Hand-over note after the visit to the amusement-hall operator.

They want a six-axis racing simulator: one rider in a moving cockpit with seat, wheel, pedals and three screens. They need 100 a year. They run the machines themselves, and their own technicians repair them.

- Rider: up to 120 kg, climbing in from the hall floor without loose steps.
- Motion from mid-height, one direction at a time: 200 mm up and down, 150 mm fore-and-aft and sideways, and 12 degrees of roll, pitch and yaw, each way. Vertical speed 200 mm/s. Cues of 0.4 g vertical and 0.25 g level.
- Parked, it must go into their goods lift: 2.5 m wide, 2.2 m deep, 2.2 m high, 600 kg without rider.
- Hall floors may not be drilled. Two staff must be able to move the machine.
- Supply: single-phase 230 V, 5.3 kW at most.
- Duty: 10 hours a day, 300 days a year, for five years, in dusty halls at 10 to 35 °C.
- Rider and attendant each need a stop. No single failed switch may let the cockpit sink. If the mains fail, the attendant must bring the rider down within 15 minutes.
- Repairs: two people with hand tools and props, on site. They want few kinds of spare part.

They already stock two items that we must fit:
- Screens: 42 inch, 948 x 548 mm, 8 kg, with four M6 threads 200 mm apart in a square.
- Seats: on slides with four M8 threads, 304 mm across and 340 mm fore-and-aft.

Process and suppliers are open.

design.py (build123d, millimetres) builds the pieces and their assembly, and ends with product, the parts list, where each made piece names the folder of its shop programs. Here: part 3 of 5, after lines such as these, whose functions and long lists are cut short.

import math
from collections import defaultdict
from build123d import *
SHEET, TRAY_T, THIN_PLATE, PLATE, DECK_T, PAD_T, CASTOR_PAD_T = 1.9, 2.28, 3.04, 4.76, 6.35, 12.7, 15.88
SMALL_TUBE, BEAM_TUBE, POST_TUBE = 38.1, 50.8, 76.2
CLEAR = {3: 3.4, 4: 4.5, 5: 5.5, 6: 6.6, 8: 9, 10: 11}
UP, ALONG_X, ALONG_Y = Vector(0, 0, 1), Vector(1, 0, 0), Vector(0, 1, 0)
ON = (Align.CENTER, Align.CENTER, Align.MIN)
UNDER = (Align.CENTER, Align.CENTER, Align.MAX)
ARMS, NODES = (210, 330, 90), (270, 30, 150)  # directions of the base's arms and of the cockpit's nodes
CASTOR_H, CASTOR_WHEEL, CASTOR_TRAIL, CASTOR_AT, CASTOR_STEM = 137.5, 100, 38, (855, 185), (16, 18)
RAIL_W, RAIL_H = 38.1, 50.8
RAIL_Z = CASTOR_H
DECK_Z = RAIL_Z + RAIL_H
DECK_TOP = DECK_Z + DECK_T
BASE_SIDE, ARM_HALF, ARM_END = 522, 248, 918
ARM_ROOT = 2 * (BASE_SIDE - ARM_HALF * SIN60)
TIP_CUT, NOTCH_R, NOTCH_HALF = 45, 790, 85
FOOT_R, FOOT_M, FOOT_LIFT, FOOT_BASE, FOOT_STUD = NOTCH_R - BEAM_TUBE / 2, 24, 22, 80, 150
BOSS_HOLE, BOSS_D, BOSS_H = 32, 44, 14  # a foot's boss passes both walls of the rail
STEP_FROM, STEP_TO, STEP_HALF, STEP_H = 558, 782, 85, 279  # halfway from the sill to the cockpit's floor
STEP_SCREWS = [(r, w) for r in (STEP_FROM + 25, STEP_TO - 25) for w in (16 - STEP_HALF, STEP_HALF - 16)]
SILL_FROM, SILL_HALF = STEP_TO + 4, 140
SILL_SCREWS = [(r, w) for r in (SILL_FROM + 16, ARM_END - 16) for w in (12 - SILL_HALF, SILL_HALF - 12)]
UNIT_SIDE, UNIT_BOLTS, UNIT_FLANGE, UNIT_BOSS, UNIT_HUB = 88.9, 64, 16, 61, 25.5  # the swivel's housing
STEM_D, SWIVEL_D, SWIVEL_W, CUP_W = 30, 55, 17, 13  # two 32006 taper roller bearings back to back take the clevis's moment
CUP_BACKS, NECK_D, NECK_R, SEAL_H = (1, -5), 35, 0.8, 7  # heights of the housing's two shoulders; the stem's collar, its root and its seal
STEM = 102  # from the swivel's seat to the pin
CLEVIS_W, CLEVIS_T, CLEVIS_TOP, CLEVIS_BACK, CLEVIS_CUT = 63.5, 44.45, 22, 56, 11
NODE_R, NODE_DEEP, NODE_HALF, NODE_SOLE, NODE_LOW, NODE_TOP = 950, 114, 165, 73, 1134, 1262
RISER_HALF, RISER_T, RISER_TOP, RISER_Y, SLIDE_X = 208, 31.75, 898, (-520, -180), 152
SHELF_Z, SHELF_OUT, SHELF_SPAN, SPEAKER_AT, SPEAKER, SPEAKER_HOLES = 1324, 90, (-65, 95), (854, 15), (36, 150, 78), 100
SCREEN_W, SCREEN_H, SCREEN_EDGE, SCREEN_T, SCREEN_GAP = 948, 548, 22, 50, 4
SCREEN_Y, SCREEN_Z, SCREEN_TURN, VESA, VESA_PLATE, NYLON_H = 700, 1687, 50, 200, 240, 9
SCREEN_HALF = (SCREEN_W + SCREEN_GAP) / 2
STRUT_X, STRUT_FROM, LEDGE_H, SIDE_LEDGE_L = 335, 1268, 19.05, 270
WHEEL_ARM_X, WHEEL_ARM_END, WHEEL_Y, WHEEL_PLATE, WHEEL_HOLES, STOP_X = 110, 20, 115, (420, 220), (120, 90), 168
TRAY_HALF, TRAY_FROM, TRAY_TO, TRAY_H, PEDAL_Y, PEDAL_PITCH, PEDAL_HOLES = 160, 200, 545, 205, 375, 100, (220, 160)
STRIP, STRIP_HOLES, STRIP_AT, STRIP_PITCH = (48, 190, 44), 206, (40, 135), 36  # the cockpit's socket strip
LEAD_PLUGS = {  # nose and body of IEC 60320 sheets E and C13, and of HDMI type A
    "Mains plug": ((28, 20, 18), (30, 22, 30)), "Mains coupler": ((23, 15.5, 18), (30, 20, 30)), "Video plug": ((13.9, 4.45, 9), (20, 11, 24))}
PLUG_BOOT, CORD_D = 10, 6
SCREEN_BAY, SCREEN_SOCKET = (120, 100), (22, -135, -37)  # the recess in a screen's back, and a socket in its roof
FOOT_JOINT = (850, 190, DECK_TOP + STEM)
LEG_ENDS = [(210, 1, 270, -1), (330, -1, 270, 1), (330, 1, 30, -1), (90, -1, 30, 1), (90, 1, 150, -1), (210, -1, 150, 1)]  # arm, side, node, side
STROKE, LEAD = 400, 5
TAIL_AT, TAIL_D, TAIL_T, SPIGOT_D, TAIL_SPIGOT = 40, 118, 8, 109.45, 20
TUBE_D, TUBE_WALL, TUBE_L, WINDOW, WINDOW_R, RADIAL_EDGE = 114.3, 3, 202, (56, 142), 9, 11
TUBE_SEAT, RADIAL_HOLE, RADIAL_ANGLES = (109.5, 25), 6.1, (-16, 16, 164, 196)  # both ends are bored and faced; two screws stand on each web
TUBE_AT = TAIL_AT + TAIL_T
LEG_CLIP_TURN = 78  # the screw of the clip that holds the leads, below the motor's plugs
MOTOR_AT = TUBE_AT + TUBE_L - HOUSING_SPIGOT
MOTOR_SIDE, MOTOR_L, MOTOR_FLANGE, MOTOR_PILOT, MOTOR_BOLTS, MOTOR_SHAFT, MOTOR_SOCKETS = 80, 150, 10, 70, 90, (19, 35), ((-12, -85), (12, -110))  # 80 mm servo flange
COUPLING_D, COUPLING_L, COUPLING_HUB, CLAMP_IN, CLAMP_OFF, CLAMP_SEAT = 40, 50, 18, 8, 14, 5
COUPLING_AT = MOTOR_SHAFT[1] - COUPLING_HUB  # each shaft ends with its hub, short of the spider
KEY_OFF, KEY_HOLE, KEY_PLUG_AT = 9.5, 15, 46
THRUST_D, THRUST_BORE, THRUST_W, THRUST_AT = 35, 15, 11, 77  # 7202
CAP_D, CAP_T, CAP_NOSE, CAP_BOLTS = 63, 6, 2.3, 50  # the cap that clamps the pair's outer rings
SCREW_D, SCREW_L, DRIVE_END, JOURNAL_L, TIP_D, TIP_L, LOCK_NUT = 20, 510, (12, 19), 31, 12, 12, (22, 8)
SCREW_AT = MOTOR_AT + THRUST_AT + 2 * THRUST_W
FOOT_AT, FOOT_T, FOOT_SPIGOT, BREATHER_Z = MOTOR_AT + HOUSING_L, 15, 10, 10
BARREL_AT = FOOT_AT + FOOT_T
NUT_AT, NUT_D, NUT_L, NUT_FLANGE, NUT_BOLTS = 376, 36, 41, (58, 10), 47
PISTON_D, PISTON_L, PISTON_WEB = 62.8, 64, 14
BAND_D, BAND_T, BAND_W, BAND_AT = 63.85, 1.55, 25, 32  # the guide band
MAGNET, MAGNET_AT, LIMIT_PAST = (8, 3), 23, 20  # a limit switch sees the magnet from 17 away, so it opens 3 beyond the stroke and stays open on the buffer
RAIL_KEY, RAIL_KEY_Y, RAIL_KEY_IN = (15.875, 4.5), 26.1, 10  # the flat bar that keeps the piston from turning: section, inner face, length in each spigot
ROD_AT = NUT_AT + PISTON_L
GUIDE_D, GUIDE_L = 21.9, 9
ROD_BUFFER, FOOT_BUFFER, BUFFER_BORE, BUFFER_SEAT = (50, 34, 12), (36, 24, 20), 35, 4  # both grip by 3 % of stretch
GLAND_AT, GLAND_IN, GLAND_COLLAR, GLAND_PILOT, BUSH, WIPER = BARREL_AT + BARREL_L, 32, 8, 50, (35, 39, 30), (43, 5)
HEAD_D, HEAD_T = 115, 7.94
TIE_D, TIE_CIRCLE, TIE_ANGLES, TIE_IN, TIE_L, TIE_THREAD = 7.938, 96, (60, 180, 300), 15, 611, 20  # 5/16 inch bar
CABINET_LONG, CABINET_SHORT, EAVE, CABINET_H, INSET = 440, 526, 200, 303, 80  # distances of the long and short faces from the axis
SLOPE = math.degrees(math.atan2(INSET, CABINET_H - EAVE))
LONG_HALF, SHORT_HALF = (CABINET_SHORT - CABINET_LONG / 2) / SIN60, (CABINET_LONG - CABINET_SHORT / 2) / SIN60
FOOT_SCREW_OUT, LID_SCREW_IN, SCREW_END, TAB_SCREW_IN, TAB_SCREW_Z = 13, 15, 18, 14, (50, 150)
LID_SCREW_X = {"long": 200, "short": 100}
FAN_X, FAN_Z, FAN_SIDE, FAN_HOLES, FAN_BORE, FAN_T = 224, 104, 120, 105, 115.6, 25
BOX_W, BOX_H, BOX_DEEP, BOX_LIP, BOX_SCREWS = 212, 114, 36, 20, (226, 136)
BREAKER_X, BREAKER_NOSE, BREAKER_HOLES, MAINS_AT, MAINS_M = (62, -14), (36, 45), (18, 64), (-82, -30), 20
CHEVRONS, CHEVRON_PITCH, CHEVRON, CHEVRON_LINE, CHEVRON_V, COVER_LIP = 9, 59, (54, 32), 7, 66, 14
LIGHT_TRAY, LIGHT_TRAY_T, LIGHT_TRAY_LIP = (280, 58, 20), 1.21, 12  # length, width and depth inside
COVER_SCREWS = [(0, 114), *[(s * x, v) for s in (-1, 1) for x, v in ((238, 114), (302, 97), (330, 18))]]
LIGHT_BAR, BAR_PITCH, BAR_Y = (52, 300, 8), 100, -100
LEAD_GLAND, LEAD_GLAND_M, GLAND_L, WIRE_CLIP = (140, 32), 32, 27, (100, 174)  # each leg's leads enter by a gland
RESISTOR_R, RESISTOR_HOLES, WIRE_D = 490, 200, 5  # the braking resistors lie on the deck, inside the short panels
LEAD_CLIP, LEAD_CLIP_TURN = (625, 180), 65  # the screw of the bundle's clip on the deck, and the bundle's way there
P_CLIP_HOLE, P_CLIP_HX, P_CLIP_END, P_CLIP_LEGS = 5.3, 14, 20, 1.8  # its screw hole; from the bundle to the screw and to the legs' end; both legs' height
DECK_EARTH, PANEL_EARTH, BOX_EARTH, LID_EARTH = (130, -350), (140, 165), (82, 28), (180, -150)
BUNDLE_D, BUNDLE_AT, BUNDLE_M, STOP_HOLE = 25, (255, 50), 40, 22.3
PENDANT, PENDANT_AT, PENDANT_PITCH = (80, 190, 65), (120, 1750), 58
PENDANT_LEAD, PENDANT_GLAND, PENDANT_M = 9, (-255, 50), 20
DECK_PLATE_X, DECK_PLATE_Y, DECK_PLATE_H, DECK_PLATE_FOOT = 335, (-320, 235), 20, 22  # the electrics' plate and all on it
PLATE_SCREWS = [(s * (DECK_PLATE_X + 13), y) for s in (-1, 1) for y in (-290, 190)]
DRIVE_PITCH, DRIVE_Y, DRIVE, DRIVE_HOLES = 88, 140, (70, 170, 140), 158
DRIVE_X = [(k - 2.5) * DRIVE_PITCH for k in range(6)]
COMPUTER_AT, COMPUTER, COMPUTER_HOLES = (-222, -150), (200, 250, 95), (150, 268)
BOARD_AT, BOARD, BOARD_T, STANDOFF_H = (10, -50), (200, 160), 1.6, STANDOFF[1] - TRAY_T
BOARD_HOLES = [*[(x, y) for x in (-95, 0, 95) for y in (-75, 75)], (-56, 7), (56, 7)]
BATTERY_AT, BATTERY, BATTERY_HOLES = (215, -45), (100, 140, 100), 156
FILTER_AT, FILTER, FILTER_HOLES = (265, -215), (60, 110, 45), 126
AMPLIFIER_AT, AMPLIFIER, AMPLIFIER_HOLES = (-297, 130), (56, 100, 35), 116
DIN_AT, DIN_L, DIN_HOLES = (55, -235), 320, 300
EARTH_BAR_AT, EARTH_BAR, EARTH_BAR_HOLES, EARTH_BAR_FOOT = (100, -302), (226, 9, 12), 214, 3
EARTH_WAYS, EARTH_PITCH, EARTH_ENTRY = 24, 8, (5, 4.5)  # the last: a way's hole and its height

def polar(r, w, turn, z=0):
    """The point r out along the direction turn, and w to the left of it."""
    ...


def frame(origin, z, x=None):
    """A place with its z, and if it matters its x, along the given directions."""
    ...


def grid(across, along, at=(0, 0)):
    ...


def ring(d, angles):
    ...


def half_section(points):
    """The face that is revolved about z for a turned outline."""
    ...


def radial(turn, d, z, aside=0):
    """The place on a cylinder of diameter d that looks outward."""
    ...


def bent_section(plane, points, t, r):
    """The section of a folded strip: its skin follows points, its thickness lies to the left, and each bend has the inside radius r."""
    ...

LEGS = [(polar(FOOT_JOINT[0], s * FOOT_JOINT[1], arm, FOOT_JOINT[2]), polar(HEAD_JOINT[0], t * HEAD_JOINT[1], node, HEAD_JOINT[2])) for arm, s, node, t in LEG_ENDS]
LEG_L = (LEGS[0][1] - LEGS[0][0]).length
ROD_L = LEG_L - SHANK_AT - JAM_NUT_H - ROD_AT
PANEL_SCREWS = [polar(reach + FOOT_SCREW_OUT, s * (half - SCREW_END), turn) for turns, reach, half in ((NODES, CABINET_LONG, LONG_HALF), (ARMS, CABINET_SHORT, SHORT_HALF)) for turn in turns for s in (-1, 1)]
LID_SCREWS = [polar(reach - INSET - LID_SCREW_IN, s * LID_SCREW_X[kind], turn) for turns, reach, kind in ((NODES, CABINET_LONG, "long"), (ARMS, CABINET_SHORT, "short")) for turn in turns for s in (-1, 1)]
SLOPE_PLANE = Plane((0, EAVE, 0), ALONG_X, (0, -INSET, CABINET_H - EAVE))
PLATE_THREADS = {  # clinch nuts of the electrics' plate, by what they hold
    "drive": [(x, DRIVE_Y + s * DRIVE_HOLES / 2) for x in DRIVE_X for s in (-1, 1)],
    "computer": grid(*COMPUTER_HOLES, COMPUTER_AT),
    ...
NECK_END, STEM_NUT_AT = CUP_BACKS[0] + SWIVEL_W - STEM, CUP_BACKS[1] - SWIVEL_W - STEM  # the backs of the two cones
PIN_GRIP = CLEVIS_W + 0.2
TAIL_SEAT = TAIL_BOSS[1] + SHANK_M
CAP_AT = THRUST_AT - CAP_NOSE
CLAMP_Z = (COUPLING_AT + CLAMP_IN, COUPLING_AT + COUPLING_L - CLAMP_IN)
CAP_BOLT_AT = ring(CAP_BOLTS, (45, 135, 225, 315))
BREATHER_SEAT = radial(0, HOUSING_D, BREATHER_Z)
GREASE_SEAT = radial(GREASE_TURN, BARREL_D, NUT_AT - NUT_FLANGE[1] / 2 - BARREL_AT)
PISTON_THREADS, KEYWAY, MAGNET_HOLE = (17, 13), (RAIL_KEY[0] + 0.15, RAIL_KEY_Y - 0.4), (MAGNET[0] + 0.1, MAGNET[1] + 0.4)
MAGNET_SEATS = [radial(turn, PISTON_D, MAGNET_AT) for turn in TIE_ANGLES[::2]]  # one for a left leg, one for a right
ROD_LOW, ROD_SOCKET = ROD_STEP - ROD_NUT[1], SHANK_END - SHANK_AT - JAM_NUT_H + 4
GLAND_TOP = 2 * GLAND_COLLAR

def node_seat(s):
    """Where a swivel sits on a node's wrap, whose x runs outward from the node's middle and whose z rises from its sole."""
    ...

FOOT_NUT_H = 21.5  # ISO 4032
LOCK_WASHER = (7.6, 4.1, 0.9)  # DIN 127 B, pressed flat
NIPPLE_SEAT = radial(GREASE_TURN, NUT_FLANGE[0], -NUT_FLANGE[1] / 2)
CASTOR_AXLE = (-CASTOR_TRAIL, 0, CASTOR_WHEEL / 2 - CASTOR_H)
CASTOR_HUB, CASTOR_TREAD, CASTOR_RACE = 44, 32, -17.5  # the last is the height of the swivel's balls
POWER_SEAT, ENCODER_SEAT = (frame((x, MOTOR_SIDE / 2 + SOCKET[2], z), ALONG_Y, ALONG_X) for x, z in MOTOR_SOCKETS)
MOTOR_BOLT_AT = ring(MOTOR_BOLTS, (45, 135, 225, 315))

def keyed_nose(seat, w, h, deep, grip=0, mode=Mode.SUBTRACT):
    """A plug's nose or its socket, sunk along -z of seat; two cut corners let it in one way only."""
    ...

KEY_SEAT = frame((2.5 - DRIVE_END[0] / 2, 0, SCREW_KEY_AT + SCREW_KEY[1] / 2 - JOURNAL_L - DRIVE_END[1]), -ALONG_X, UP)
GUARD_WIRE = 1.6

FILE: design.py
def make_flanged_unit(size, holes):
    """A cased unit on a flanged base"""
    with BuildPart() as unit:
        Box(*size, align=ON)
        chamfer(unit.edges().group_by(Axis.Z)[-1], 3)
        Box(size[0], holes[1] + 14, 2, align=ON)
        with GridLocations(*holes, 2 if holes[0] else 1, 2):
            Cylinder(CLEAR[4] / 2, 8, mode=Mode.SUBTRACT)
        with Locations((0, 0, size[2])):
            with GridLocations(0, size[1] / 8, 1, 5):
                Box(0.6 * size[0], 4, 4, mode=Mode.SUBTRACT)
    return unit.part


VIDEO_OUTPUTS = [frame((x, COMPUTER[1] / 2, 65), ALONG_Y, ALONG_X) for x in (-30, 0, 30)]


def make_computer():
    with BuildPart() as computer:
        add(make_flanged_unit(COMPUTER, COMPUTER_HOLES))
        for seat in VIDEO_OUTPUTS:
            keyed_nose(seat, *LEAD_PLUGS["Video plug"][0])
    return computer.part


STRIP_INLET = frame((0, -STRIP[1] / 2, STRIP[2] / 2), -ALONG_Y, ALONG_X)
STRIP_OUTLETS = [frame((STRIP[0] / 2, (k - 1.5) * STRIP_PITCH, STRIP[2] / 2), ALONG_X, ALONG_Y) for k in range(4)]


def make_socket_strip():
    """x is up; four outlets stand on its top, and the inlet in its end"""
    with BuildPart() as strip:
        Box(*STRIP, align=ON)
        chamfer(strip.edges().group_by(Axis.Z)[-1], 3)
        Box(STRIP[0], STRIP_HOLES + 14, 2, align=ON)
        with GridLocations(0, STRIP_HOLES, 1, 2):
            Hole(CLEAR[4] / 2)
        keyed_nose(STRIP_INLET, *LEAD_PLUGS["Mains coupler"][0])
        for seat in STRIP_OUTLETS:
            keyed_nose(seat, *LEAD_PLUGS["Mains plug"][0])
    return strip.part


def make_lead_plug(nose, body):
    """The moulded end of a ready-made lead; z leads out of its socket"""
    with BuildPart() as plug:
        with BuildSketch():
            RectangleRounded(*body[:2], 3)
        extrude(amount=body[2])
        keyed_nose(Location(), *nose, 0.04, Mode.ADD)
        with Locations((0, 0, body[2])):
            Cone(5, 4, PLUG_BOOT, align=ON)
    return plug.part


def make_earth_bar():
    """Each way is a cross hole with a clamping screw of its own"""
    length, wide, high = EARTH_BAR
    with BuildPart() as bar:
        Box(length, wide, EARTH_BAR_FOOT, align=ON)
        Box((EARTH_WAYS + 0.5) * EARTH_PITCH, wide, high, align=ON)
        with GridLocations(EARTH_PITCH, 0, EARTH_WAYS, 1):
            Cylinder(2.5, high + 3, align=ON)
            with Locations((0, 0, EARTH_ENTRY[1])):
                Cylinder(EARTH_ENTRY[0] / 2, wide, rotation=(90, 0, 0), mode=Mode.SUBTRACT)
        with GridLocations(EARTH_BAR_HOLES, 0, 2, 1):
            Hole(CLEAR[4] / 2)
    return bar.part


def make_din_rail():
    """EN 60715 top hat, 35 x 7.5"""
    with BuildPart() as rail:
        with BuildSketch(Plane.YZ):
            half = [(13.5, 0), (13.5, 6.5), (17.5, 6.5), (17.5, 7.5), (12.5, 7.5), (12.5, 1)]
            Polygon(*half, *[(-y, z) for y, z in half[::-1]], align=None)
        extrude(amount=DIN_L / 2, both=True)
        with GridLocations(DIN_HOLES, 0, 2, 1):
            Hole(CLEAR[4] / 2)
    return rail.part


def make_rail_unit(w, length, high):
    """Switchgear that clips on the top-hat rail"""
    with BuildPart() as unit:
        with BuildSketch(Plane.YZ):
            half = [(14.5, 7.5), (17.5, 7.5), (17.5, 6.5), (15, 6.5), (15, 4.5), (length / 2, 4.5), (length / 2, 0.7 * high), (22.5, 0.7 * high), (22.5, high)]
            Polygon(*half, *[(-y, z) for y, z in half[::-1]], align=None)
        extrude(amount=w / 2, both=True)
        with Locations((0, 0, 0.7 * high)):
            with GridLocations(11, length / 2 + 22.5, int(w // 11), 2):
                Cylinder(2.5, 6, mode=Mode.SUBTRACT)
    return unit.part


def make_braking_resistor():
    with BuildPart() as resistor:
        Box(RESISTOR_HOLES + 16, 36, 4, align=ON)
        Box(RESISTOR_HOLES - 24, 36, 20, align=ON)
        with Locations((0, 0, 20)):
            with GridLocations(0, 8, 1, 4):
                Box(RESISTOR_HOLES, 3, 6, mode=Mode.SUBTRACT)
        with GridLocations(RESISTOR_HOLES, 0, 2, 1):
            Hole(CLEAR[4] / 2)
    return resistor.part


# ================================================================ bought: seat, controls and screens
SLIDE, SEAT_Y = (46, 420, 28), sum(RISER_Y) / 2
SEAT_Z = RISER_TOP + SLIDE[2]
BACK_ROWS = [  # height, half the rear panel, half the whole, rear face, depth over the bolsters
    (1015, 196, 224, -636, 120), (1040, 199, 226.5, -643, 134), (1070, 202, 229, -651, 150), (1130, 205, 231, -668, 175), (1200, 206, 229, -688, 190), (1280, 204, 227, -711, 185), (1360, 199, 227, -734, 165),
    (1420, 189, 235, -752, 160), (1471, 178, 251, -768, 165), (1525, 172, 260, -784, 165), (1565, 169, 248, -795, 150), (1610, 165, 208, -807, 130), (1657, 153, 169, -819, 112),
    (1705, 128, 143, -830, 105), (1745, 108, 124, -836, 98), (1772, 94, 110, -835, 86), (1785, 74, 90, -826, 62), (1788, 56, 70, -816, 40)]
CUSHION_ROWS = [  # place along y, half width, underside, middle of the top, bolsters
    (-622, 200, 956, 1016, 1020), (-606, 222, 941, 1028, 1036), (-560, 232, 933, 1034, 1062), (-480, 240, 933, 1036, 1095), (-380, 248, 933, 1042, 1118),
    (-270, 252, 933, 1052, 1124), (-180, 248, 933, 1062, 1112), (-120, 238, 939, 1060, 1088), (-95, 220, 954, 1040, 1054)]
SEAT_SEAMS, WING_SEAM, PANEL_SEAM, PANEL_BOW, RECLINER = (1040, 1070, 1471), 1420, 4, 14, (246, -575, 1115)


def back_section(z, panel_half, half, rear, deep):
    edge, pad = rear + PANEL_BOW * min(deep / 100, 1), min(95, 0.9 * deep)
    right = [(panel_half, edge), (half - 0.2 * (half - panel_half), rear + 0.42 * deep), (half - 3, rear + 0.8 * deep), (0.87 * half, rear + deep), (0.62 * half, rear + (pad + deep) / 2 - 4), (0.33 * half, rear + pad)]
    with BuildSketch(Plane.XY.offset(z)) as section:
        with BuildLine():
            ThreePointArc((PANEL_SEAM - panel_half, edge), (0, rear), (panel_half - PANEL_SEAM, edge))
            for s in (-1, 1):  # a seam runs up each side of the rear panel
                Polyline((s * (panel_half - PANEL_SEAM), edge), (s * (panel_half - PANEL_SEAM), edge + PANEL_SEAM), (s * panel_half, edge))
            Spline(*right, (0, rear + pad), *[(-x, y) for x, y in right[::-1]])
        make_face()
    return section.sketch


def cushion_section(y, half, low, middle, bolster):
    right = [(half - 45, low), (half - 8, low + 22), (half, (low + bolster) / 2 + 12), (half - 30, bolster), (half - 85, (middle + bolster) / 2), (half - 135, middle)]
    with BuildSketch(Plane.XZ.offset(-y)) as section:
        with BuildLine():
            Line((45 - half, low), right[0])
            Spline(*right, (0, middle), *[(-x, z) for x, z in right[::-1]])
        make_face()
    return section.sketch


def make_seat():
    """A reclining bucket seat, drawn at its place above the floor."""
    with BuildPart() as seat:
        loft([back_section(*row) for row in BACK_ROWS])
        for z, panel_half, _, rear, _ in (row for row in BACK_ROWS if row[0] in SEAT_SEAMS):
            end = panel_half - PANEL_SEAM - 2
            with BuildLine(mode=Mode.PRIVATE) as seam:
                ThreePointArc((-end, rear + PANEL_BOW, z), (0, rear, z), (end, rear + PANEL_BOW, z))
            with BuildSketch(Plane(seam.line @ 0, UP, seam.line % 0)):
                RegularPolygon(PANEL_SEAM + 1, 4)
            sweep(path=seam.line, mode=Mode.SUBTRACT)
        z, panel_half, half, rear, deep = next(row for row in BACK_ROWS if row[0] == WING_SEAM)
        with BuildSketch(Plane.XY.offset(z - 2)):  # under each shoulder wing
            with Locations((-half, rear), (half, rear)):
                Rectangle(2 * (half - panel_half) - 4, 1.5 * deep)
            add(back_section(0, panel_half - 3, half - 4, rear + 3, deep), mode=Mode.SUBTRACT)
        extrude(amount=4, mode=Mode.SUBTRACT)
        loft([cushion_section(*row) for row in CUSHION_ROWS])
        with BuildSketch(Plane.YZ.offset(RECLINER[0] - 40), Plane.YZ.offset(-RECLINER[0])):  # covers of the reclining hinges
            with Locations(RECLINER[1:]):
                RectangleRounded(76, 190, 24)
        extrude(amount=40)
        with Locations((0, SEAT_Y, SEAT_Z)):  # the pan
            Box(2 * SLIDE_X + SLIDE[0] + 8, SLIDE[1], 24, align=ON)
    return seat.part


def make_seat_slide():
    with BuildPart() as slide:
        Box(*SLIDE, align=ON)
        with Locations((-SLIDE[0] / 2, 0, SLIDE[2] / 2), (SLIDE[0] / 2, 0, SLIDE[2] / 2)):
            Box(6, SLIDE[1], 3, mode=Mode.SUBTRACT)
        with GridLocations(0, RISER_Y[1] - RISER_Y[0], 1, 2):
            Cylinder(8 / 2, 16, align=ON, mode=Mode.SUBTRACT)
    return slide.part


def make_slide_bar():
    """Frees the latches of both slides; it starts at their front ends."""
    with BuildPart() as bar:
        with BuildLine() as path:
            FilletPolyline((-SLIDE_X, 0), (-SLIDE_X, 50), (SLIDE_X, 50), (SLIDE_X, 0), radius=30)
        with BuildSketch(Plane((-SLIDE_X, 0, 0), z_dir=ALONG_Y)):
            Circle(5)
        sweep(path=path.wire())
    return bar.part


def make_lap_belt():
    """Anchored on the hinge covers"""
    with BuildPart() as belt:
        extrude(bent_section(Plane.XY, [(RECLINER[0] - 2, 0), (RECLINER[0] - 2, 210), (2 - RECLINER[0], 210), (2 - RECLINER[0], 0)], 2.5, 120), 24, both=True)
        with Locations((0, 212, 0)):
            Box(70, 14, 56)
    return belt.part


PEDAL_BASE, PEDAL_SEAT, PEDAL_PIVOT, PEDAL_HALF, PEDAL_TRAVEL = (290, 300), (85, 92), (46, 54), 14, 18
PEDAL_FACE = Plane((0, -12, 78), ALONG_X, (0, -6, 1))


def make_pedal_base():
    with BuildPart() as base:
        with BuildSketch(Plane.YZ):
            rear = PEDAL_BASE[1] / 2
            Polygon((-rear, 0), (rear, 0), (rear, PEDAL_SEAT[1]), (PEDAL_SEAT[0] - 23, PEDAL_SEAT[1]), (0, 40), (-rear, 22), align=None)
        extrude(amount=PEDAL_BASE[0] / 2, both=True)
        chamfer(base.faces().sort_by(Axis.Z)[-1].edges().filter_by(Axis.Y), 12)
        with GridLocations(*PEDAL_HOLES, 2, 2):
            Cylinder(6 / 2, 14, align=ON, mode=Mode.SUBTRACT)
        lean = math.radians(PEDAL_TRAVEL)
        with BuildSketch(*[Plane.YZ.offset(x) for x in (-PEDAL_PITCH, 0, PEDAL_PITCH)]):  # a pedal's heel rests on its pocket's floor; pressed, it meets the back
            with Locations(PEDAL_PIVOT):
                Polygon((-34, 60), (-34, -PEDAL_HALF), *[((PEDAL_HALF + z * math.sin(lean)) / math.cos(lean), z) for z in (-PEDAL_HALF, 60)], align=None)
                Circle(4, mode=Mode.SUBTRACT)
        extrude(amount=17.6, both=True, mode=Mode.SUBTRACT)
    return base.part


def make_pedal():
    with BuildPart() as pedal:
        with BuildSketch(Plane.YZ):
            Polygon((-PEDAL_HALF, 0), (PEDAL_HALF, 0), (PEDAL_HALF, 96), (-6, 96), align=None)
            Polygon((-30, -PEDAL_HALF), (-2, -PEDAL_HALF), (0, 0), (-PEDAL_HALF, 0), (-30, -8), align=None)
            Circle(PEDAL_HALF - 0.5)
            Circle(4.04, mode=Mode.SUBTRACT)
        extrude(amount=17.5, both=True)
        with Locations((0, 4, PEDAL_HALF)):  # the arm is a channel, open toward the rider
            Box(23, 40, 100, align=(Align.CENTER, Align.MAX, Align.MIN), mode=Mode.SUBTRACT)
        with BuildSketch(PEDAL_FACE) as face:
            Trapezoid(68, 90, 84, rotation=180)
            fillet(face.vertices(), 12)
            with Locations((-14, 20), (14, 20), (0, -8)):
                Circle(3.5, mode=Mode.SUBTRACT)
        extrude(amount=-10)
        with BuildSketch(PEDAL_FACE):  # the heads of the face's two screws
            with Locations((-14, -26), (14, -26)):
                Circle(5.5)
                RegularPolygon(2, 6, major_radius=False, mode=Mode.SUBTRACT)
        extrude(amount=1.5)
    return pedal.part


WHEEL_HUB = frame((0, -100, 70), (0, -math.cos(math.radians(20)), math.sin(math.radians(20))), ALONG_X)  # on the wheel's base
WHEEL_SHAFT = [(0, -50), (44, -50), (44, -40), (30, -40), (30, 20)]
WHEEL_INLET = frame((25, 100, 35), ALONG_Y, ALONG_X)


def make_wheel_base():
    """The force-feedback unit"""
    with BuildPart() as base:
        with BuildSketch(Plane.YZ) as side:
            Polygon((-100, 0), (100, 0), (100, 70), (-80, 125), (-100, 70), align=None)
            fillet(side.vertices().sort_by(Axis.Y)[-1], 20)
        extrude(amount=95, both=True)
        with Locations(WHEEL_HUB):
            Cylinder(36, 36)
        revolve(WHEEL_HUB * half_section([(0, -50.1), (44.2, -50.1), (44.2, -39.9), (30.2, -39.9), (30.2, 20), (0, 20)]), Axis(WHEEL_HUB.position, Plane(WHEEL_HUB).z_dir), mode=Mode.SUBTRACT)
        with GridLocations(*WHEEL_HOLES, 2, 2):
            Cylinder(6 / 2, 14, align=ON, mode=Mode.SUBTRACT)
        keyed_nose(WHEEL_INLET, *LEAD_PLUGS["Mains coupler"][0])
    return base.part


def make_steering_wheel():
    with BuildPart() as wheel:
        revolve(half_section([*WHEEL_SHAFT, (60, 20), (84, 70), (84, 92, 5), (0, 92)]), Axis.Z)
        with Locations((0, 0, 80)):
            Torus(125, 15)
            Box(240, 44, 8)
            with Locations((0, -62)):
                Box(36, 116, 8)
    return wheel.part


SCREEN_GLASS = (930, 523, 2)

SCREEN_INLETS = {plug: frame((s * SCREEN_SOCKET[0], *SCREEN_SOCKET[1:]), -ALONG_Y, ALONG_X) for s, plug in ((-1, "Video plug"), (1, "Mains coupler"))}


def make_screen():
    """A 42 inch monitor: x along it, y up, z toward the rider."""
    with BuildPart() as screen:
        Box(SCREEN_W, SCREEN_H, SCREEN_EDGE, align=UNDER)
        with BuildSketch(Plane.XY.offset(-SCREEN_EDGE)):  # the back
            Rectangle(600, 440)
        with BuildSketch(Plane.XY.offset(-SCREEN_T)):
            Rectangle(540, 380)
        loft()
        with Locations((0, 3)):
            Box(SCREEN_GLASS[0] + 3, SCREEN_GLASS[1] + 3, SCREEN_GLASS[2], align=UNDER, mode=Mode.SUBTRACT)
        with Locations((0, 0, -SCREEN_T)):
            with GridLocations(VESA, VESA, 2, 2):
                Cylinder(6 / 2, 12, align=ON, mode=Mode.SUBTRACT)
        with Locations((0, SCREEN_SOCKET[1], -SCREEN_EDGE)):
            Box(*SCREEN_BAY, SCREEN_T, align=(Align.CENTER, Align.MAX, Align.MAX), mode=Mode.SUBTRACT)
        for plug, seat in SCREEN_INLETS.items():
            keyed_nose(seat, *LEAD_PLUGS[plug][0])
    return screen.part


def make_screen_glass():
    with BuildPart() as glass:
        Box(*SCREEN_GLASS, align=UNDER)
    return glass.part


def make_speaker():
    with BuildPart() as speaker:
        Box(*SPEAKER, align=ON)
        fillet(speaker.edges().filter_by(Axis.Z), 5)
        with Locations(*[frame((-SPEAKER[0] / 2, y, SPEAKER[2] / 2), ALONG_X) for y in (-35, 35)]):
            Cone(29, 10, 6, align=ON, mode=Mode.SUBTRACT)
        with GridLocations(0, SPEAKER_HOLES, 1, 2):
            Cylinder(5 / 2, 9, align=ON, mode=Mode.SUBTRACT)
    return speaker.part


# ================================================================ where each copy lies, what joins it, and when it goes in
PLACES, BODIES, JOINS, JOINTS, LOOPS, COUPLES, DRIVES, CABLES = defaultdict(list), {"base": []}, [], [], [], [], [], []
ORIGIN, OUT = Location(), Rot(0, 180, 0)  # OUT turns a screw or fitting to look the other way


def put(piece, place, body="base"):
    """Places one more copy of a piece, and gives its name."""
    PLACES[piece].append(place)
    name = f"{piece}-{len(PLACES[piece])}"
    BODIES.setdefault(body, []).append(name)
    return name


def copies(piece, shape):
    return [place * shape for place in PLACES[piece]]


def join(how, first, *others):
    JOINS.extend([first, other, how] for other in others)


def point(place, *at):
    return (place * Pos(*at)).position


def way(place, *direction):
    return point(place, *direction) - place.position


class Order(list):
    """Steps of assembly."""

    def fit(self, names, side=None, travel=60):
        self.append({"put": [names] if isinstance(names, str) else list(names), **({"from": side, "travel": travel} if side else {})})
        return names

    def screws(self, piece, places, body="base", travel=50):
        return self.fit([put(piece, place, body) for place in places], way(places[0], 0, 0, 1), travel)

    def unit(self, name, steps, side=None, travel=100):
        self.append({"group": name, "steps": steps})
        self.fit("@" + name, side, travel)


def with_nuts(piece, place, nuts, body="base"):
    """A sheet with its clinch nuts pressed in; nuts are their places on its far face."""
    steps = Order()
    sheet = steps.fit(put(piece, place, body))
    for nut in nuts:
        join("press", sheet, *steps.screws("Clinch nut", [nut], body, 8))
    return steps, sheet


def hinge(name, on, moves, at, axis, **more):
    JOINTS.append({"name": name, "type": "hinge", "on": on, "moves": moves, "at": at, "axis": axis, **more})


def headings(points):
    """The way of a smooth line at each of its points; the shorter run leads, so that the line stays straight through a clip."""
    runs = [(b - a) / (b - a).length ** 3 for a, b in zip(points, points[1:])]
    return [(a + b).normalized() for a, b in zip([runs[0], *runs], [*runs, runs[-1]])]


def abreast(points, first, last):
    """Places along a line, for leads that lie side by side: z follows it, and x turns evenly from the direction first to last."""
    ways, sides = headings(points), [first]
    for along in ways:
        sides.append((sides[-1] - along * sides[-1].dot(along)).normalized())
    twist = sides[-1].get_signed_angle(last, ways[-1]) / (len(points) - 1)
    return [frame(at, along, x) * Rot(0, 0, k * twist) for k, (at, along, x) in enumerate(zip(points, ways, sides[1:]))]


def cable(d, *stops, finish="black rubber"):
    """Stops are points on the base, or (body, point)."""
    bodies, points = zip(*[stop if isinstance(stop[0], str) else ("base", stop) for stop in (tuple(s) for s in stops)])
    points = [Vector(*p) for p in points]
    CABLES.append({"d": d, "finish": finish, "through": [list(stop) for stop in zip(bodies, points, headings(points))]})


def lay_base():
    """The base is MIG welded upside down on its deck, coated, and put on its castors."""
    steps, middle = Order(), RAIL_Z + RAIL_H / 2
    deck = steps.fit(put("Deck", Pos(0, 0, DECK_Z)))
    join("weld", deck, *steps.fit([put("Joint pad", Rot(0, 0, arm) * Pos(FOOT_JOINT[0], s * FOOT_JOINT[1], DECK_Z - PAD_T)) for arm in ARMS for s in (-1, 1)], -UP))
    across = lambda turn, reach, w=RAIL_W: Rot(0, 0, turn - 90) * Pos(0, reach - w / 2, middle)
    longs = steps.fit([put("Long rail", across(node, BASE_SIDE)) for node in NODES], -UP, 80)
    crosses = steps.fit([put("Cross rail", across(arm, ARM_ROOT)) for arm in ARMS], -UP, 80)
    notches = steps.fit([put("Notch rail", across(arm, NOTCH_R, BEAM_TUBE)) for arm in ARMS], -UP, 80)
    join("weld", deck, *longs, *crosses, *notches)
    for k, (arm, cross, notch) in enumerate(zip(ARMS, crosses, notches)):
        join("weld", cross, longs[k], longs[k - 1])
        turns = [Rot(0, 0, arm) * Rot(flip, 0, 0) for flip in (0, 180)]
        skirts = steps.fit([put("Skirt", Pos(0, 0, middle) * turn * Pos(ARM_ROOT, 0)) for turn in turns], -UP, 80)
        pads = steps.fit([put("Castor pad", Pos(0, 0, CASTOR_H + CASTOR_PAD_T / 2) * turn * Pos(*CASTOR_AT)) for turn in turns], -UP)
        for skirt, pad in zip(skirts, pads):
            join("weld", skirt, deck, cross, notch, pad)
            join("weld", pad, notch)
        join("weld", notch, steps.fit(put("Foot boss", Pos(polar(FOOT_R, 0, arm, RAIL_Z))), -UP, 80))
        under = Rot(0, 0, arm) * Pos(0, 0, DECK_TOP + STEP_H - SHEET)
        box, step = with_nuts("Step", under * Pos(STEP_FROM, 0), [under * Pos(*at) * OUT for at in STEP_SCREWS])
        steps.unit(f"step {arm}", box, UP)
        join("weld", deck, step)
    for k, at in enumerate([polar(CASTOR_AT[0], s * CASTOR_AT[1], arm, CASTOR_H) for arm in ARMS for s in (-1, 1)], 1):
        castor = Pos(at) * Rot(0, 0, 90)
        axle = castor * Location(CASTOR_AXLE, (90, 0, 0))
        stem, fork, wheel = steps.fit([put("Castor stem", castor), put("Castor fork", castor, f"castor {k}"), put("Castor wheel", axle, f"castor wheel {k}")], -UP)
        hinge(f"castor {k}", "base", f"castor {k}", point(castor, 0, 0, CASTOR_RACE), UP, holds_by=[stem, fork])  # its pedal brakes both swivel and wheel
        hinge(f"castor wheel {k}", f"castor {k}", f"castor wheel {k}", axle.position, way(axle, 0, 0, 1), holds_by=[fork, wheel])
    # It stands free, on its six braked castors. For play the feet are screwed down snug and locked, so that they steady it but lift no wheel. With a 120 kg rider it would tip
    # from 0.67 g, or 0.54 g at the end of its surge; the controller holds level cues to 0.3 g, at which every wheel stays loaded. A foot's thread is no joint here
    for arm in ARMS:
        foot = Order()
        foot.fit(put("Levelling foot", Rot(0, 0, arm) * Pos(FOOT_R, 0, FOOT_LIFT)))
        foot.fit(put("Foot nut", Pos(polar(FOOT_R, 0, arm, RAIL_Z - BOSS_H - FOOT_NUT_H))), UP, 110)
        steps.unit(f"foot {arm}", foot, -UP, 120)
        top = Rot(0, 0, arm) * Pos(0, 0, DECK_TOP + STEP_H)
        steps.fit(put("Tread plate", top * Pos(STEP_FROM, 0)), UP, 160)
        steps.screws("Button screw M4x8", [top * Pos(r, w, THIN_PLATE) for r, w in STEP_SCREWS])
        steps.fit(put("Sill plate", Rot(0, 0, arm) * Pos((SILL_FROM + ARM_END) / 2, 0, DECK_TOP)), UP)
        steps.screws("Button screw M4x8", [Pos(polar(r, w, arm, DECK_TOP + THIN_PLATE)) for r, w in SILL_SCREWS])
    return steps


def panel_place(reach, turn):
    return frame(polar(reach, 0, turn, DECK_TOP), -polar(1, 0, turn), -polar(0, 1, turn))


PLATE_TOP = DECK_TOP + DECK_PLATE_H + TRAY_T
REAR, RIGHT, LEFT = (panel_place(CABINET_LONG, node) for node in NODES)
BOX = REAR * Pos(0, FAN_Z, SHEET + BOX_DEEP) * OUT
PANEL_STUD, BOX_STUD, LID_STUD = Pos(*PANEL_EARTH) * Rot(0, 0, -90), BOX * Pos(*BOX_EARTH, SHEET) * OUT, Pos(*LID_EARTH, DECK_TOP + CABINET_H + SHEET) * OUT
RAIL_UNITS = {"Power supply": ((-127,), (63, 125, 113)), "Contactor": ((-70, -23), (45, 78, 88)), "Safety relay": ((13,), (22.5, 100, 112)), "Terminal block": ((92,), (132, 60, 48))}  # places on the rail, size
PENDANT_PLACE = Pos(*PENDANT_AT)


def on_plate(x, y, z=0):
    return Vector(x, y, PLATE_TOP + z)


def lay_electrics():
    under = lambda x, y: Pos(on_plate(x, y, -TRAY_T))
    steps, plate = with_nuts("Mounting plate", under(0, 0), [under(*at) * OUT for at in sum(PLATE_THREADS.values(), [])])
    join("press", plate, *steps.fit([put("Standoff", under(BOARD_AT[0] + x, BOARD_AT[1] + y)) for x, y in BOARD_HOLES], -UP, 20))
    hold = lambda what, z: steps.screws("Button screw M4x8", [Pos(on_plate(x, y, z)) for x, y in PLATE_THREADS[what]])
    din = steps.fit(put("Top-hat rail", Pos(on_plate(*DIN_AT))), UP)
    hold("rail", 1)
    for name, (places, _) in RAIL_UNITS.items():
        for x in places:
            join("clamp", din, steps.fit(put(name, Pos(on_plate(DIN_AT[0] + x, DIN_AT[1]))), ALONG_X, DIN_L))
    posts = [on_plate(BOARD_AT[0] + x, BOARD_AT[1] + y) for x, y in BOARD_HOLES]
    steps.fit(put("Motion board", Pos(on_plate(*BOARD_AT, STANDOFF_H))), UP)
    steps.screws("Button screw M3x8", [Pos(at + UP * (STANDOFF_H + BOARD_T)) for at in posts])
    steps.fit([put("Servo drive", Pos(on_plate(x, DRIVE_Y))) for x in DRIVE_X], UP, 160)
    hold("drive", 3)
    cased = {"Computer": COMPUTER_AT, "Mains filter": FILTER_AT, "Battery": BATTERY_AT, "Amplifier": AMPLIFIER_AT}
    computer, *_ = steps.fit([put(name, Pos(on_plate(*at))) for name, at in cased.items()], UP, 160)
    for what in ("computer", "filter", "battery", "amplifier"):
        hold(what, 2)
    fit_plugs(steps, computer, "Video plug", [Pos(on_plate(*COMPUTER_AT)) * seat for seat in VIDEO_OUTPUTS], "base")
    steps.fit(put("Earth bar", Pos(on_plate(*EARTH_BAR_AT))), UP)
    hold("earth bar", EARTH_BAR_FOOT)
    fit_earth(steps, Pos(on_plate(*PLATE_THREADS["earth"][0])), "base")
    return steps


def fit_plugs(steps, unit, piece, seats, body):
    join("press", unit, *steps.screws(piece, seats, body, 20))


def fit_lead_clip(steps, place, screw, body):
    steps.fit([put("Lead clip", place, body), put("Lead clip liner", place, body)], way(place, 0, 0, 1), 30)
    steps.screws(screw, [place * Pos(P_CLIP_HX, 0, P_CLIP_LEGS)], body, 30)


def deck_clip(arm, side):
    return Rot(0, 0, arm) * Pos(LEAD_CLIP[0], side * LEAD_CLIP[1], DECK_TOP) * Rot(0, 0, side * (LEAD_CLIP_TURN - 90)) * Pos(-P_CLIP_HX, 0)


def fit_earth(steps, place, body):
    for piece, z in (("Earth lug", 0), ("Lock washer", 1), ("Button screw M4x8", 1 + LOCK_WASHER[2])):
        steps.screws(piece, [place * Pos(0, 0, z)], body)


def fit_earth_stud(steps, sheet, place):
    """place lies on the sheet's outer face and looks inward."""
    join("press", sheet, steps.fit(put("Clinch stud", place), way(place, 0, 0, -1), 20))
    for piece, z in (("Earth lug", 0), ("Lock washer", 1), ("Nut M4", 1 + LOCK_WASHER[2])):
        steps.screws(piece, [place * Pos(0, 0, SHEET + z)], travel=15)


def fit_gland(steps, name, place, t):
    steps.fit(put(name, place), way(place, 0, 0, 1))
    steps.fit(put(name + " nut", place * Pos(0, 0, -t - 6)), way(place, 0, 0, -1), 20)


def fit_light(steps, sheet, place):
    """place lies on the sheet's inner face and looks inward; the strip looks out."""
    light = Order()
    tray = light.fit(put("Light tray", place))
    join("glue", tray, sheet, *light.screws("LED strip", [place * Pos(0, 0, LIGHT_TRAY[2]) * OUT]))
    steps.unit(tray.lower(), light, way(place, 0, 0, 1), 40)


def top_nuts(place, kind):
    return [place * frame((s * LID_SCREW_X[kind], CABINET_H - SHEET, INSET + LID_SCREW_IN), -ALONG_Y) for s in (-1, 1)]


def long_panel_nuts(node):
    tabs = [panel_place(CABINET_SHORT, node + 60 * s) * Pos(s * (SHORT_HALF - TAB_SCREW_IN), z, 2 * SHEET) for s in (-1, 1) for z in TAB_SCREW_Z]
    return top_nuts(panel_place(CABINET_LONG, node), "long") + tabs


def lay_rear_panel():
    inward = way(REAR, 0, 0, 1)
    steps, sheet = with_nuts("Rear panel", REAR, long_panel_nuts(NODES[0]) + [REAR * Location(SLOPE_PLANE) * Pos(*at, SHEET) for at in COVER_SCREWS])
    fit_earth_stud(steps, sheet, REAR * PANEL_STUD)
    box, recess = with_nuts("Breaker box", BOX, [REAR * Pos(*at, 2 * SHEET) for at in grid(*BOX_SCREWS, (0, FAN_Z))])
    fit_earth_stud(box, recess, BOX_STUD)
    box.fit([put("Breaker", BOX * Pos(-x, 0)) for x in BREAKER_X], inward)
    box.screws("Button screw M3x8", [BOX * Pos(u - x, v, SHEET) for x in BREAKER_X for u, v in grid(*BREAKER_HOLES)])
    fit_gland(box, "Mains gland", BOX * Pos(-MAINS_AT[0], MAINS_AT[1], SHEET), SHEET)
    steps.unit("breaker box", box, inward)
    steps.screws("Breaker bezel", [REAR * Pos(0, FAN_Z) * OUT])
    steps.screws("Button screw M4x8", [REAR * Pos(*at, -SHEET) * OUT for at in grid(*BOX_SCREWS, (0, FAN_Z))])
    for x in (-FAN_X, FAN_X):
        fan, holes = REAR * Pos(x, FAN_Z), grid(FAN_HOLES, FAN_HOLES)
        steps.fit([put("Fan frame", fan * Pos(0, 0, SHEET)), put("Fan rotor", fan * Pos(0, 0, SHEET))], inward)
        steps.fit(put("Fan guard", fan * OUT), -inward)
        steps.screws("Button screw M4x35", [fan * Pos(*at, -GUARD_WIRE) * OUT for at in holes])
        steps.screws("Nut M4", [fan * Pos(*at, SHEET + FAN_T) for at in holes], travel=15)
    for s in (-1, 1):
        fit_light(steps, sheet, REAR * Location(SLOPE_PLANE) * Pos(s * (LIGHT_TRAY[0] / 2 + 1), CHEVRON_V, SHEET))
    return steps


def wire_clip(arm, s):
    """On a short panel's inner face; its lead runs up, nearer the panel's middle than the screw."""
    return panel_place(CABINET_SHORT, arm) * frame((s * WIRE_CLIP[0], WIRE_CLIP[1], SHEET), UP, ALONG_Y * s)


def resistor_place(arm):
    return Rot(0, 0, arm - 90) * Pos(0, RESISTOR_R, DECK_TOP)


def lay_cabinet(steps):
    steps.unit("electrics", lay_electrics(), UP, 200)
    steps.screws("Button screw M5x8", [Pos(x, y, DECK_TOP + TRAY_T) for x, y in PLATE_SCREWS])
    fit_earth(steps, Pos(*DECK_EARTH, DECK_TOP), "base")
    steps.screws("Braking resistor", [resistor_place(arm) for arm in ARMS])  # the deck spreads their heat, and the fans' air passes over them
    steps.screws("Button screw M4x8", [resistor_place(arm) * Pos(s * RESISTOR_HOLES / 2, 0, 4) for arm in ARMS for s in (-1, 1)])
    steps.unit("rear panel", lay_rear_panel(), way(REAR, 0, 0, -1), 200)
    (left, left_sheet), (right, right_sheet) = with_nuts("Left panel", LEFT, long_panel_nuts(NODES[2])), with_nuts("Right panel", RIGHT, long_panel_nuts(NODES[1]))
    fit_earth_stud(left, left_sheet, LEFT * PANEL_STUD)
    fit_earth_stud(right, right_sheet, RIGHT * PANEL_STUD)
    fit_gland(left, "Bundle gland", LEFT * Pos(*BUNDLE_AT) * OUT, SHEET)
    fit_gland(right, "Pendant gland", RIGHT * Pos(*PENDANT_GLAND) * OUT, SHEET)
    steps.unit("left panel", left, way(LEFT, 0, 0, -1), 200)
    steps.unit("right panel", right, way(RIGHT, 0, 0, -1), 200)
    for arm in ARMS:
        place = panel_place(CABINET_SHORT, arm)
        side, sheet = with_nuts("Short panel", place, top_nuts(place, "short"))
        fit_earth_stud(side, sheet, place * PANEL_STUD)
        for s in (-1, 1):
            fit_gland(side, "Lead gland", place * Pos(s * LEAD_GLAND[0], LEAD_GLAND[1]) * OUT, SHEET)
        clips = [wire_clip(arm, s) for s in (-1, 1)]
        side.screws("Button screw M4x12", [clip * Pos(0, 0, -SHEET) * OUT for clip in clips])
        side.screws("Wire clip", clips, travel=15)
        side.screws("Nut M4", [clip * Pos(0, 0, 1.6) for clip in clips], travel=15)
        steps.unit(f"short panel {arm}", side, UP + polar(0.03, 0, arm), 330)
        steps.screws("Button screw M4x8", [place * Pos(s * (SHORT_HALF - TAB_SCREW_IN), z) * OUT for s in (-1, 1) for z in TAB_SCREW_Z])
    steps.screws("Button screw M5x8", [Pos(at + UP * (DECK_TOP + SHEET)) for at in PANEL_SCREWS])
    slope, cover = REAR * Location(SLOPE_PLANE), Order()
    plate = cover.fit(put("Chevron cover", slope * Pos(0, -SHEET * math.tan(math.radians(SLOPE / 2)), -SHEET)))
    join("glue", cover.fit(put("Diffuser", slope * Pos(0, CHEVRON_V)), way(slope, 0, 0, 1)), plate)
    steps.unit("chevron cover", cover, way(slope, 0, 0, -1))
    steps.screws("Button screw M4x8", [slope * Pos(x, v, -SHEET) * OUT for x, v in COVER_SCREWS])
    top, lid = DECK_TOP + CABINET_H + SHEET, Order()
    plate = lid.fit(put("Lid", Pos(0, 0, top - SHEET)))
    fit_earth_stud(lid, plate, LID_STUD)
    for x in (-BAR_PITCH, 0, BAR_PITCH):
        join("glue", lid.fit(put("Light bar", Pos(x, BAR_Y, top)), UP), plate)
        fit_light(lid, plate, Pos(x, BAR_Y, top - SHEET) * Rot(0, 0, 90) * OUT)
    steps.unit("lid", lid, UP)
    steps.screws("Button screw M4x8", [Pos(at + UP * top) for at in LID_SCREWS])
    for arm, side, *_ in LEG_ENDS:
        fit_lead_clip(steps, deck_clip(arm, side), "Button screw M5x8", "base")


def lay_pendant(steps):
    on_top = lambda k: PENDANT_PLACE * Pos(0, k * PENDANT_PITCH, PENDANT[2])
    return steps.fit([put("Pendant case", PENDANT_PLACE), put("Pendant stop", on_top(1)), put("Reset button", on_top(0)), put("Lowering key", on_top(-1))], UP)


def fit_swivel(steps, name, seat, clevis, fixed, body):
    """A clevis is set in its greased bearings on the bench; the housing then goes into its hole, and four screws go straight in beside the fork."""
    unit, up = Order(), way(seat, 0, 0, 1)
    housing = unit.fit(put("Swivel housing", seat, fixed))

    def bearing(place):
        outer, inner = unit.fit([put("Swivel bearing outer", place, fixed), put("Swivel bearing inner", place, body)], way(place, 0, 0, 1))
        join("press", housing, outer)
        return inner

    upper = bearing(seat * Pos(0, 0, CUP_BACKS[0]))
    join("press", housing, *unit.screws("Swivel seal", [seat * Pos(0, 0, UNIT_HUB - SEAL_H)], fixed))
    join("press", unit.fit(put("Clevis", clevis, body), up, 80), upper, bearing(seat * Pos(0, 0, CUP_BACKS[1]) * OUT))
    unit.screws("Stem nut", [clevis * Pos(0, 0, STEM_NUT_AT) * OUT], body, 20)
    steps.unit(name, unit, up, 60)
    steps.screws("Cap screw M10x35", [seat * Pos(*at, UNIT_FLANGE) for at in grid(UNIT_BOLTS, UNIT_BOLTS)], fixed, 120)


def fit_pin(steps, clevis, body, side):
    place = clevis * Rot(90 * side, 0, 0) * Pos(0, 0, -CLEVIS_W / 2)
    pin = steps.fit(put("Clevis pin", place, body), way(place, 0, 0, -1), 75)
    join("snap", pin, steps.fit(put("Circlip 25", place * Pos(0, 0, PIN_GRIP), body), way(place, 0, 0, 1), 10))


LIMITS = (NUT_AT + MAGNET_AT - LIMIT_PAST, NUT_AT + MAGNET_AT + STROKE + LIMIT_PAST)
LEG_CLIP = radial(LEG_CLIP_TURN, TUBE_D, TUBE_AT + RADIAL_EDGE) * Rot(0, 0, 90) * Pos(-P_CLIP_HX, 0)


def plug_side(leg, inward):
    """A leg's place, turned so that y looks toward the cabinet."""
    return leg * Rot(0, 0, 90 - 90 * inward)


def lay_piston(leg, rod, tie, slider, turner):
    """The piston with its band and magnet, and the rod that turns in it."""
    steps, up, place, shoulder = Order(), way(leg, 0, 0, 1), leg * Pos(0, 0, NUT_AT), rod * Pos(0, 0, ROD_AT)
    piston = steps.fit(put("Piston", place, slider))
    join("glue", piston, *steps.screws("Magnet", [place * MAGNET_SEATS[tie // 2] * Pos(0, 0, -MAGNET_HOLE[1])], slider, 10))
    join("snap", piston, steps.fit(put("Guide band", place * Pos(0, 0, BAND_AT + 0.1), slider), up, 45))
    tube = steps.fit(put("Rod", shoulder, turner), up, 30)
    steps.fit(put("Rod nut", shoulder * Pos(0, 0, ROD_LOW), turner), -up)
    join("press", tube, steps.fit(put("Rod buffer", shoulder * Pos(0, 0, 0.3), turner), up, ROD_L + 10))
    return steps


def lay_cylinder(n, leg, rod, inward):
    """One cylinder, built on its bearing housing. leg is the place of its barrel, and rod that of its rod."""
    steps, up, barrel, slider, turner, screw = Order(), way(leg, 0, 0, 1), f"barrel {n}", f"piston {n}", f"rod {n}", f"screw {n}"
    at, on_rod, tie = (lambda z: leg * Pos(0, 0, z)), (lambda z: rod * Pos(0, 0, z)), 1 - inward
    housing = steps.fit(put("Bearing housing", at(MOTOR_AT), barrel))
    inners = [steps.fit([put("Thrust bearing inner", at(z), screw), put("Thrust bearing outer", at(z), barrel)], -up, 110)[0] for z in (SCREW_AT - THRUST_W, SCREW_AT - 2 * THRUST_W)]
    foot = steps.fit(put("Barrel foot", at(FOOT_AT), barrel), up)
    steps.screws("Breather", [at(FOOT_AT) * BREATHER_SEAT], barrel, 15)
    join("press", foot, steps.fit(put("Foot buffer", at(BARREL_AT + FOOT_SPIGOT - BUFFER_SEAT), barrel), up))

    moving = Order()
    spindle, nut = moving.fit([put("Ball screw", at(SCREW_AT), screw), put("Ball nut", at(NUT_AT), slider)])
    moving.screws("Grease nipple", [at(NUT_AT) * NIPPLE_SEAT], slider, 15)
    moving.fit(put("Tip guide", at(SCREW_AT + SCREW_L), screw), up, 20)
    join("snap", spindle, moving.fit(put("Circlip 12", at(SCREW_AT + SCREW_L + GUIDE_L + 0.1), screw), up, 10))
    moving.unit(f"piston and rod {n}", lay_piston(leg, rod, tie, slider, turner), up, SCREW_L)
    moving.screws("Cap screw M6x20", [at(NUT_AT - NUT_FLANGE[1]) * Pos(*xy) * OUT for xy in ring(NUT_BOLTS, (45, 135, 225, 315))], slider, 25)
    steps.unit(f"screw and rod {n}", moving, up)
    join("press", spindle, *inners)
    steps.fit(put("Lock nut", at(MOTOR_AT + THRUST_AT - LOCK_NUT[1]), screw), -up, 90)
    steps.fit(put("Bearing cap", at(MOTOR_AT + CAP_AT), barrel), -up, 90)
    steps.screws("Cap screw M5x16", [at(MOTOR_AT + CAP_AT - CAP_T) * Pos(*xy) * OUT for xy in CAP_BOLT_AT], barrel, 100)
    steps.append({"put": [put("Parallel key", at(SCREW_AT) * KEY_SEAT, screw)], "path": [way(leg, -4, 0, 0), up * -80]})
    drive, turned_in = Order(), plug_side(leg, inward)  # the lower hub is clamped on the motor's shaft on the bench
    motor = turned_in * Pos(0, 0, MOTOR_AT)
    stator, rotor = drive.fit([put("Servo motor", motor, barrel), put("Servo rotor", at(MOTOR_AT), screw)])
    coupling = drive.fit(put("Coupling", at(MOTOR_AT + COUPLING_AT), screw), up)
    drive.screws("Cap screw M5x16", [at(MOTOR_AT) * radial(0, 2 * CLAMP_SEAT, z, CLAMP_OFF) for z in CLAMP_Z], screw)
    steps.unit(f"motor {n}", drive, -up)
    join("clamp", coupling, spindle, rotor)
    join("press", housing, *steps.screws("Hole plug", [at(MOTOR_AT) * radial(0, 2 * KEY_PLUG_AT, CLAMP_Z[1], KEY_OFF)], barrel))
    steps.screws("Cap screw M6x20", [at(MOTOR_AT - MOTOR_FLANGE) * Pos(*xy) * OUT for xy in MOTOR_BOLT_AT], barrel, MOTOR_L + 20)
    steps.fit(put("Motor tube", turned_in * Pos(0, 0, TUBE_AT), barrel), -up, TUBE_L + 10)
    tail = Order()
    tail.fit(put("Tail flange", turned_in * Pos(0, 0, TAIL_AT), barrel))
    tail.fit([put("Tail rod end", leg * OUT, barrel), put("Tail ball", leg, f"foot clevis {n}")], -up)
    tail.fit(put("Nut M24", at(TAIL_AT + TAIL_SEAT), barrel), up, 20)
    steps.unit(f"tail {n}", tail, -up)
    for turn in RADIAL_ANGLES:
        steps.screws("Button screw M6x12", [leg * radial(turn, TUBE_D, TUBE_AT + z) for z in (RADIAL_EDGE, TUBE_L - RADIAL_EDGE)], barrel, 20)
    fit_plugs(steps, stator, "Motor plug", [motor * POWER_SEAT], barrel)
    fit_plugs(steps, stator, "Encoder plug", [motor * ENCODER_SEAT], barrel)
    fit_lead_clip(steps, turned_in * LEG_CLIP, "Button screw M5x12", barrel)

    steps.fit(put("Key rail", at(BARREL_AT + FOOT_SPIGOT - RAIL_KEY_IN) * Pos(0, RAIL_KEY_Y + RAIL_KEY[1] / 2), barrel), way(leg, 0, 1, 0), 40)
    join("press", steps.fit(put("Barrel", at(BARREL_AT), barrel), up, LEG_L - BARREL_AT), *steps.screws("Port plug", [at(BARREL_AT) * GREASE_SEAT], barrel, 15))
    ties = steps.fit([put("Tie rod", at(FOOT_AT - TIE_IN) * Pos(*xy), barrel) for xy in ring(TIE_CIRCLE, TIE_ANGLES)], up)
    for z in LIMITS:
        join("clamp", ties[tie], steps.fit(put("Limit switch", at(z) * Rot(0, 0, TIE_ANGLES[tie]) * Pos(TIE_CIRCLE / 2, 0), barrel), up, LEG_L - z))
    head = Order()
    gland = head.fit(put("Gland", at(GLAND_AT), barrel))
    join("press", gland, head.fit(put("Rod bush", at(GLAND_AT - GLAND_IN), barrel), -up), head.fit(put("Wiper", at(GLAND_AT + GLAND_TOP - WIPER[1]), barrel), up))
    steps.unit(f"gland {n}", head, up, 120)
    steps.fit(put("Head flange", at(GLAND_AT + GLAND_COLLAR), barrel), up, 80)
    steps.screws("Nut M8", [at(GLAND_AT + GLAND_COLLAR + HEAD_T) * Pos(*xy) for xy in ring(TIE_CIRCLE, TIE_ANGLES)], barrel, 20)
    eye = Order()
    eye.fit([put("Rod end", on_rod(LEG_L), turner), put("Rod end ball", on_rod(LEG_L), f"head clevis {n}")])
    eye.fit(put("Nut M24", on_rod(ROD_AT + ROD_L), turner), -up)
    steps.unit(f"eye {n}", eye, up)

    hinge(f"screw {n}", barrel, screw, point(leg, 0, 0, SCREW_AT - THRUST_W), up)
    COUPLES.append({"follows": f"screw {n}", "drive": f"leg {n}", "ratio": -360 / LEAD, "between": [spindle, nut], "unit": True})
    # 2.39 N m rated and 7.2 peak through a 5 mm lead at 90 %; 3000 rpm
    DRIVES.append({"joint": f"leg {n}", "by": [stator, rotor], "rated": 2500, "peak": 7500, "speed": 250, "brake": True})
    return steps


def node_place(node):
    return Rot(0, 0, node) * Pos(NODE_R, 0, NODE_LOW)


def lay_leg(base, cockpit, pins, n):
    """Adds to three lists of steps: the foot's swivel to the base, the head's with the cylinder to the cockpit, and the pin that joins the two."""
    (arm, arm_side, node, node_side), (foot, head) = LEG_ENDS[n - 1], LEGS[n - 1]
    up = (head - foot).normalized()
    low_seat, high_seat = Pos(foot - UP * STEM) * Rot(0, 0, arm + 180), node_place(node) * node_seat(node_side)
    stem = way(high_seat, 0, 0, 1)
    low_pin, high_pin = UP.cross(up).normalized(), up.cross(stem).normalized()
    place = lambda at, pin, z: frame(at, z, pin.cross(z))
    leg, low_clevis, high_clevis = place(foot, low_pin, up), place(foot, low_pin, UP), place(head, high_pin, stem)
    fit_swivel(base, f"foot joint {n}", low_seat, low_clevis, "base", f"foot clevis {n}")
    fit_swivel(cockpit, f"head joint {n}", high_seat, high_clevis, "cockpit", f"head clevis {n}")
    cockpit.unit(f"cylinder {n}", lay_cylinder(n, leg, place(foot, high_pin, up), arm_side), -up)
    fit_pin(cockpit, high_clevis, f"head clevis {n}", node_side)
    fit_pin(pins, low_clevis, f"foot clevis {n}", -arm_side)

    hinge(f"foot swivel {n}", "base", f"foot clevis {n}", point(low_seat, 0, 0, sum(CUP_BACKS) / 2), UP)
    hinge(f"foot pin {n}", f"foot clevis {n}", f"barrel {n}", foot, low_pin)
    # A buffer lies 5 beyond each end, and stops the drive's peak thrust within 4 of the 10 or more that it can give.
    # The stroke is free wherever the other legs stand; run alone, it has them parked on their brakes. The leads' loop is 440 long, and half a turn
    # of the foot's swivel, which no pose of the game comes near, takes 385 of it.
    JOINTS.append({"name": f"leg {n}", "type": "slide", "on": f"barrel {n}", "moves": f"piston {n}", "at": point(leg, 0, 0, NUT_AT + PISTON_L / 2), "axis": up, "range": [0, STROKE],
                   "after": {f"leg {k}": 0 for k in range(1, 7) if k != n}})
    hinge(f"rod swivel {n}", f"piston {n}", f"rod {n}", point(leg, 0, 0, ROD_AT - PISTON_WEB / 2), up)
    hinge(f"head pin {n}", f"rod {n}", f"head clevis {n}", head, high_pin)
    if n == 1:
        hinge(f"head swivel {n}", f"head clevis {n}", "cockpit", point(high_seat, 0, 0, sum(CUP_BACKS) / 2), stem)
    else:  # the swivel that closes the loop, at both of its bearings
        LOOPS.extend({"between": [f"head clevis {n}", "cockpit"], "at": point(high_seat, 0, 0, z), "axis": stem} for z in (CUP_BACKS[0] + CUP_W / 2, CUP_BACKS[1] - CUP_W / 2))
    wire_leg(n, leg, arm, arm_side)


def sided(s, r, w, z=0):
    """A point or direction at the right front node, or mirrored to the left one."""
    at = polar(r, w, 30, z)
    return Vector(s * at.X, at.Y, at.Z)


def screen_place(s):
    """The middle of a screen's face: s is -1, 0 or 1 from left to right."""
    along = polar(1, 0, -s * SCREEN_TURN)
    return frame(Vector(s * SCREEN_HALF, SCREEN_Y, SCREEN_Z) + along * (s * SCREEN_HALF), along.cross(UP), along)


def side_ledge(s):
    return screen_place(s) * Pos(s * (SIDE_LEDGE_L - SCREEN_W) / 2, -SCREEN_H / 2 - 1) * Rot(-90, 0, 0)
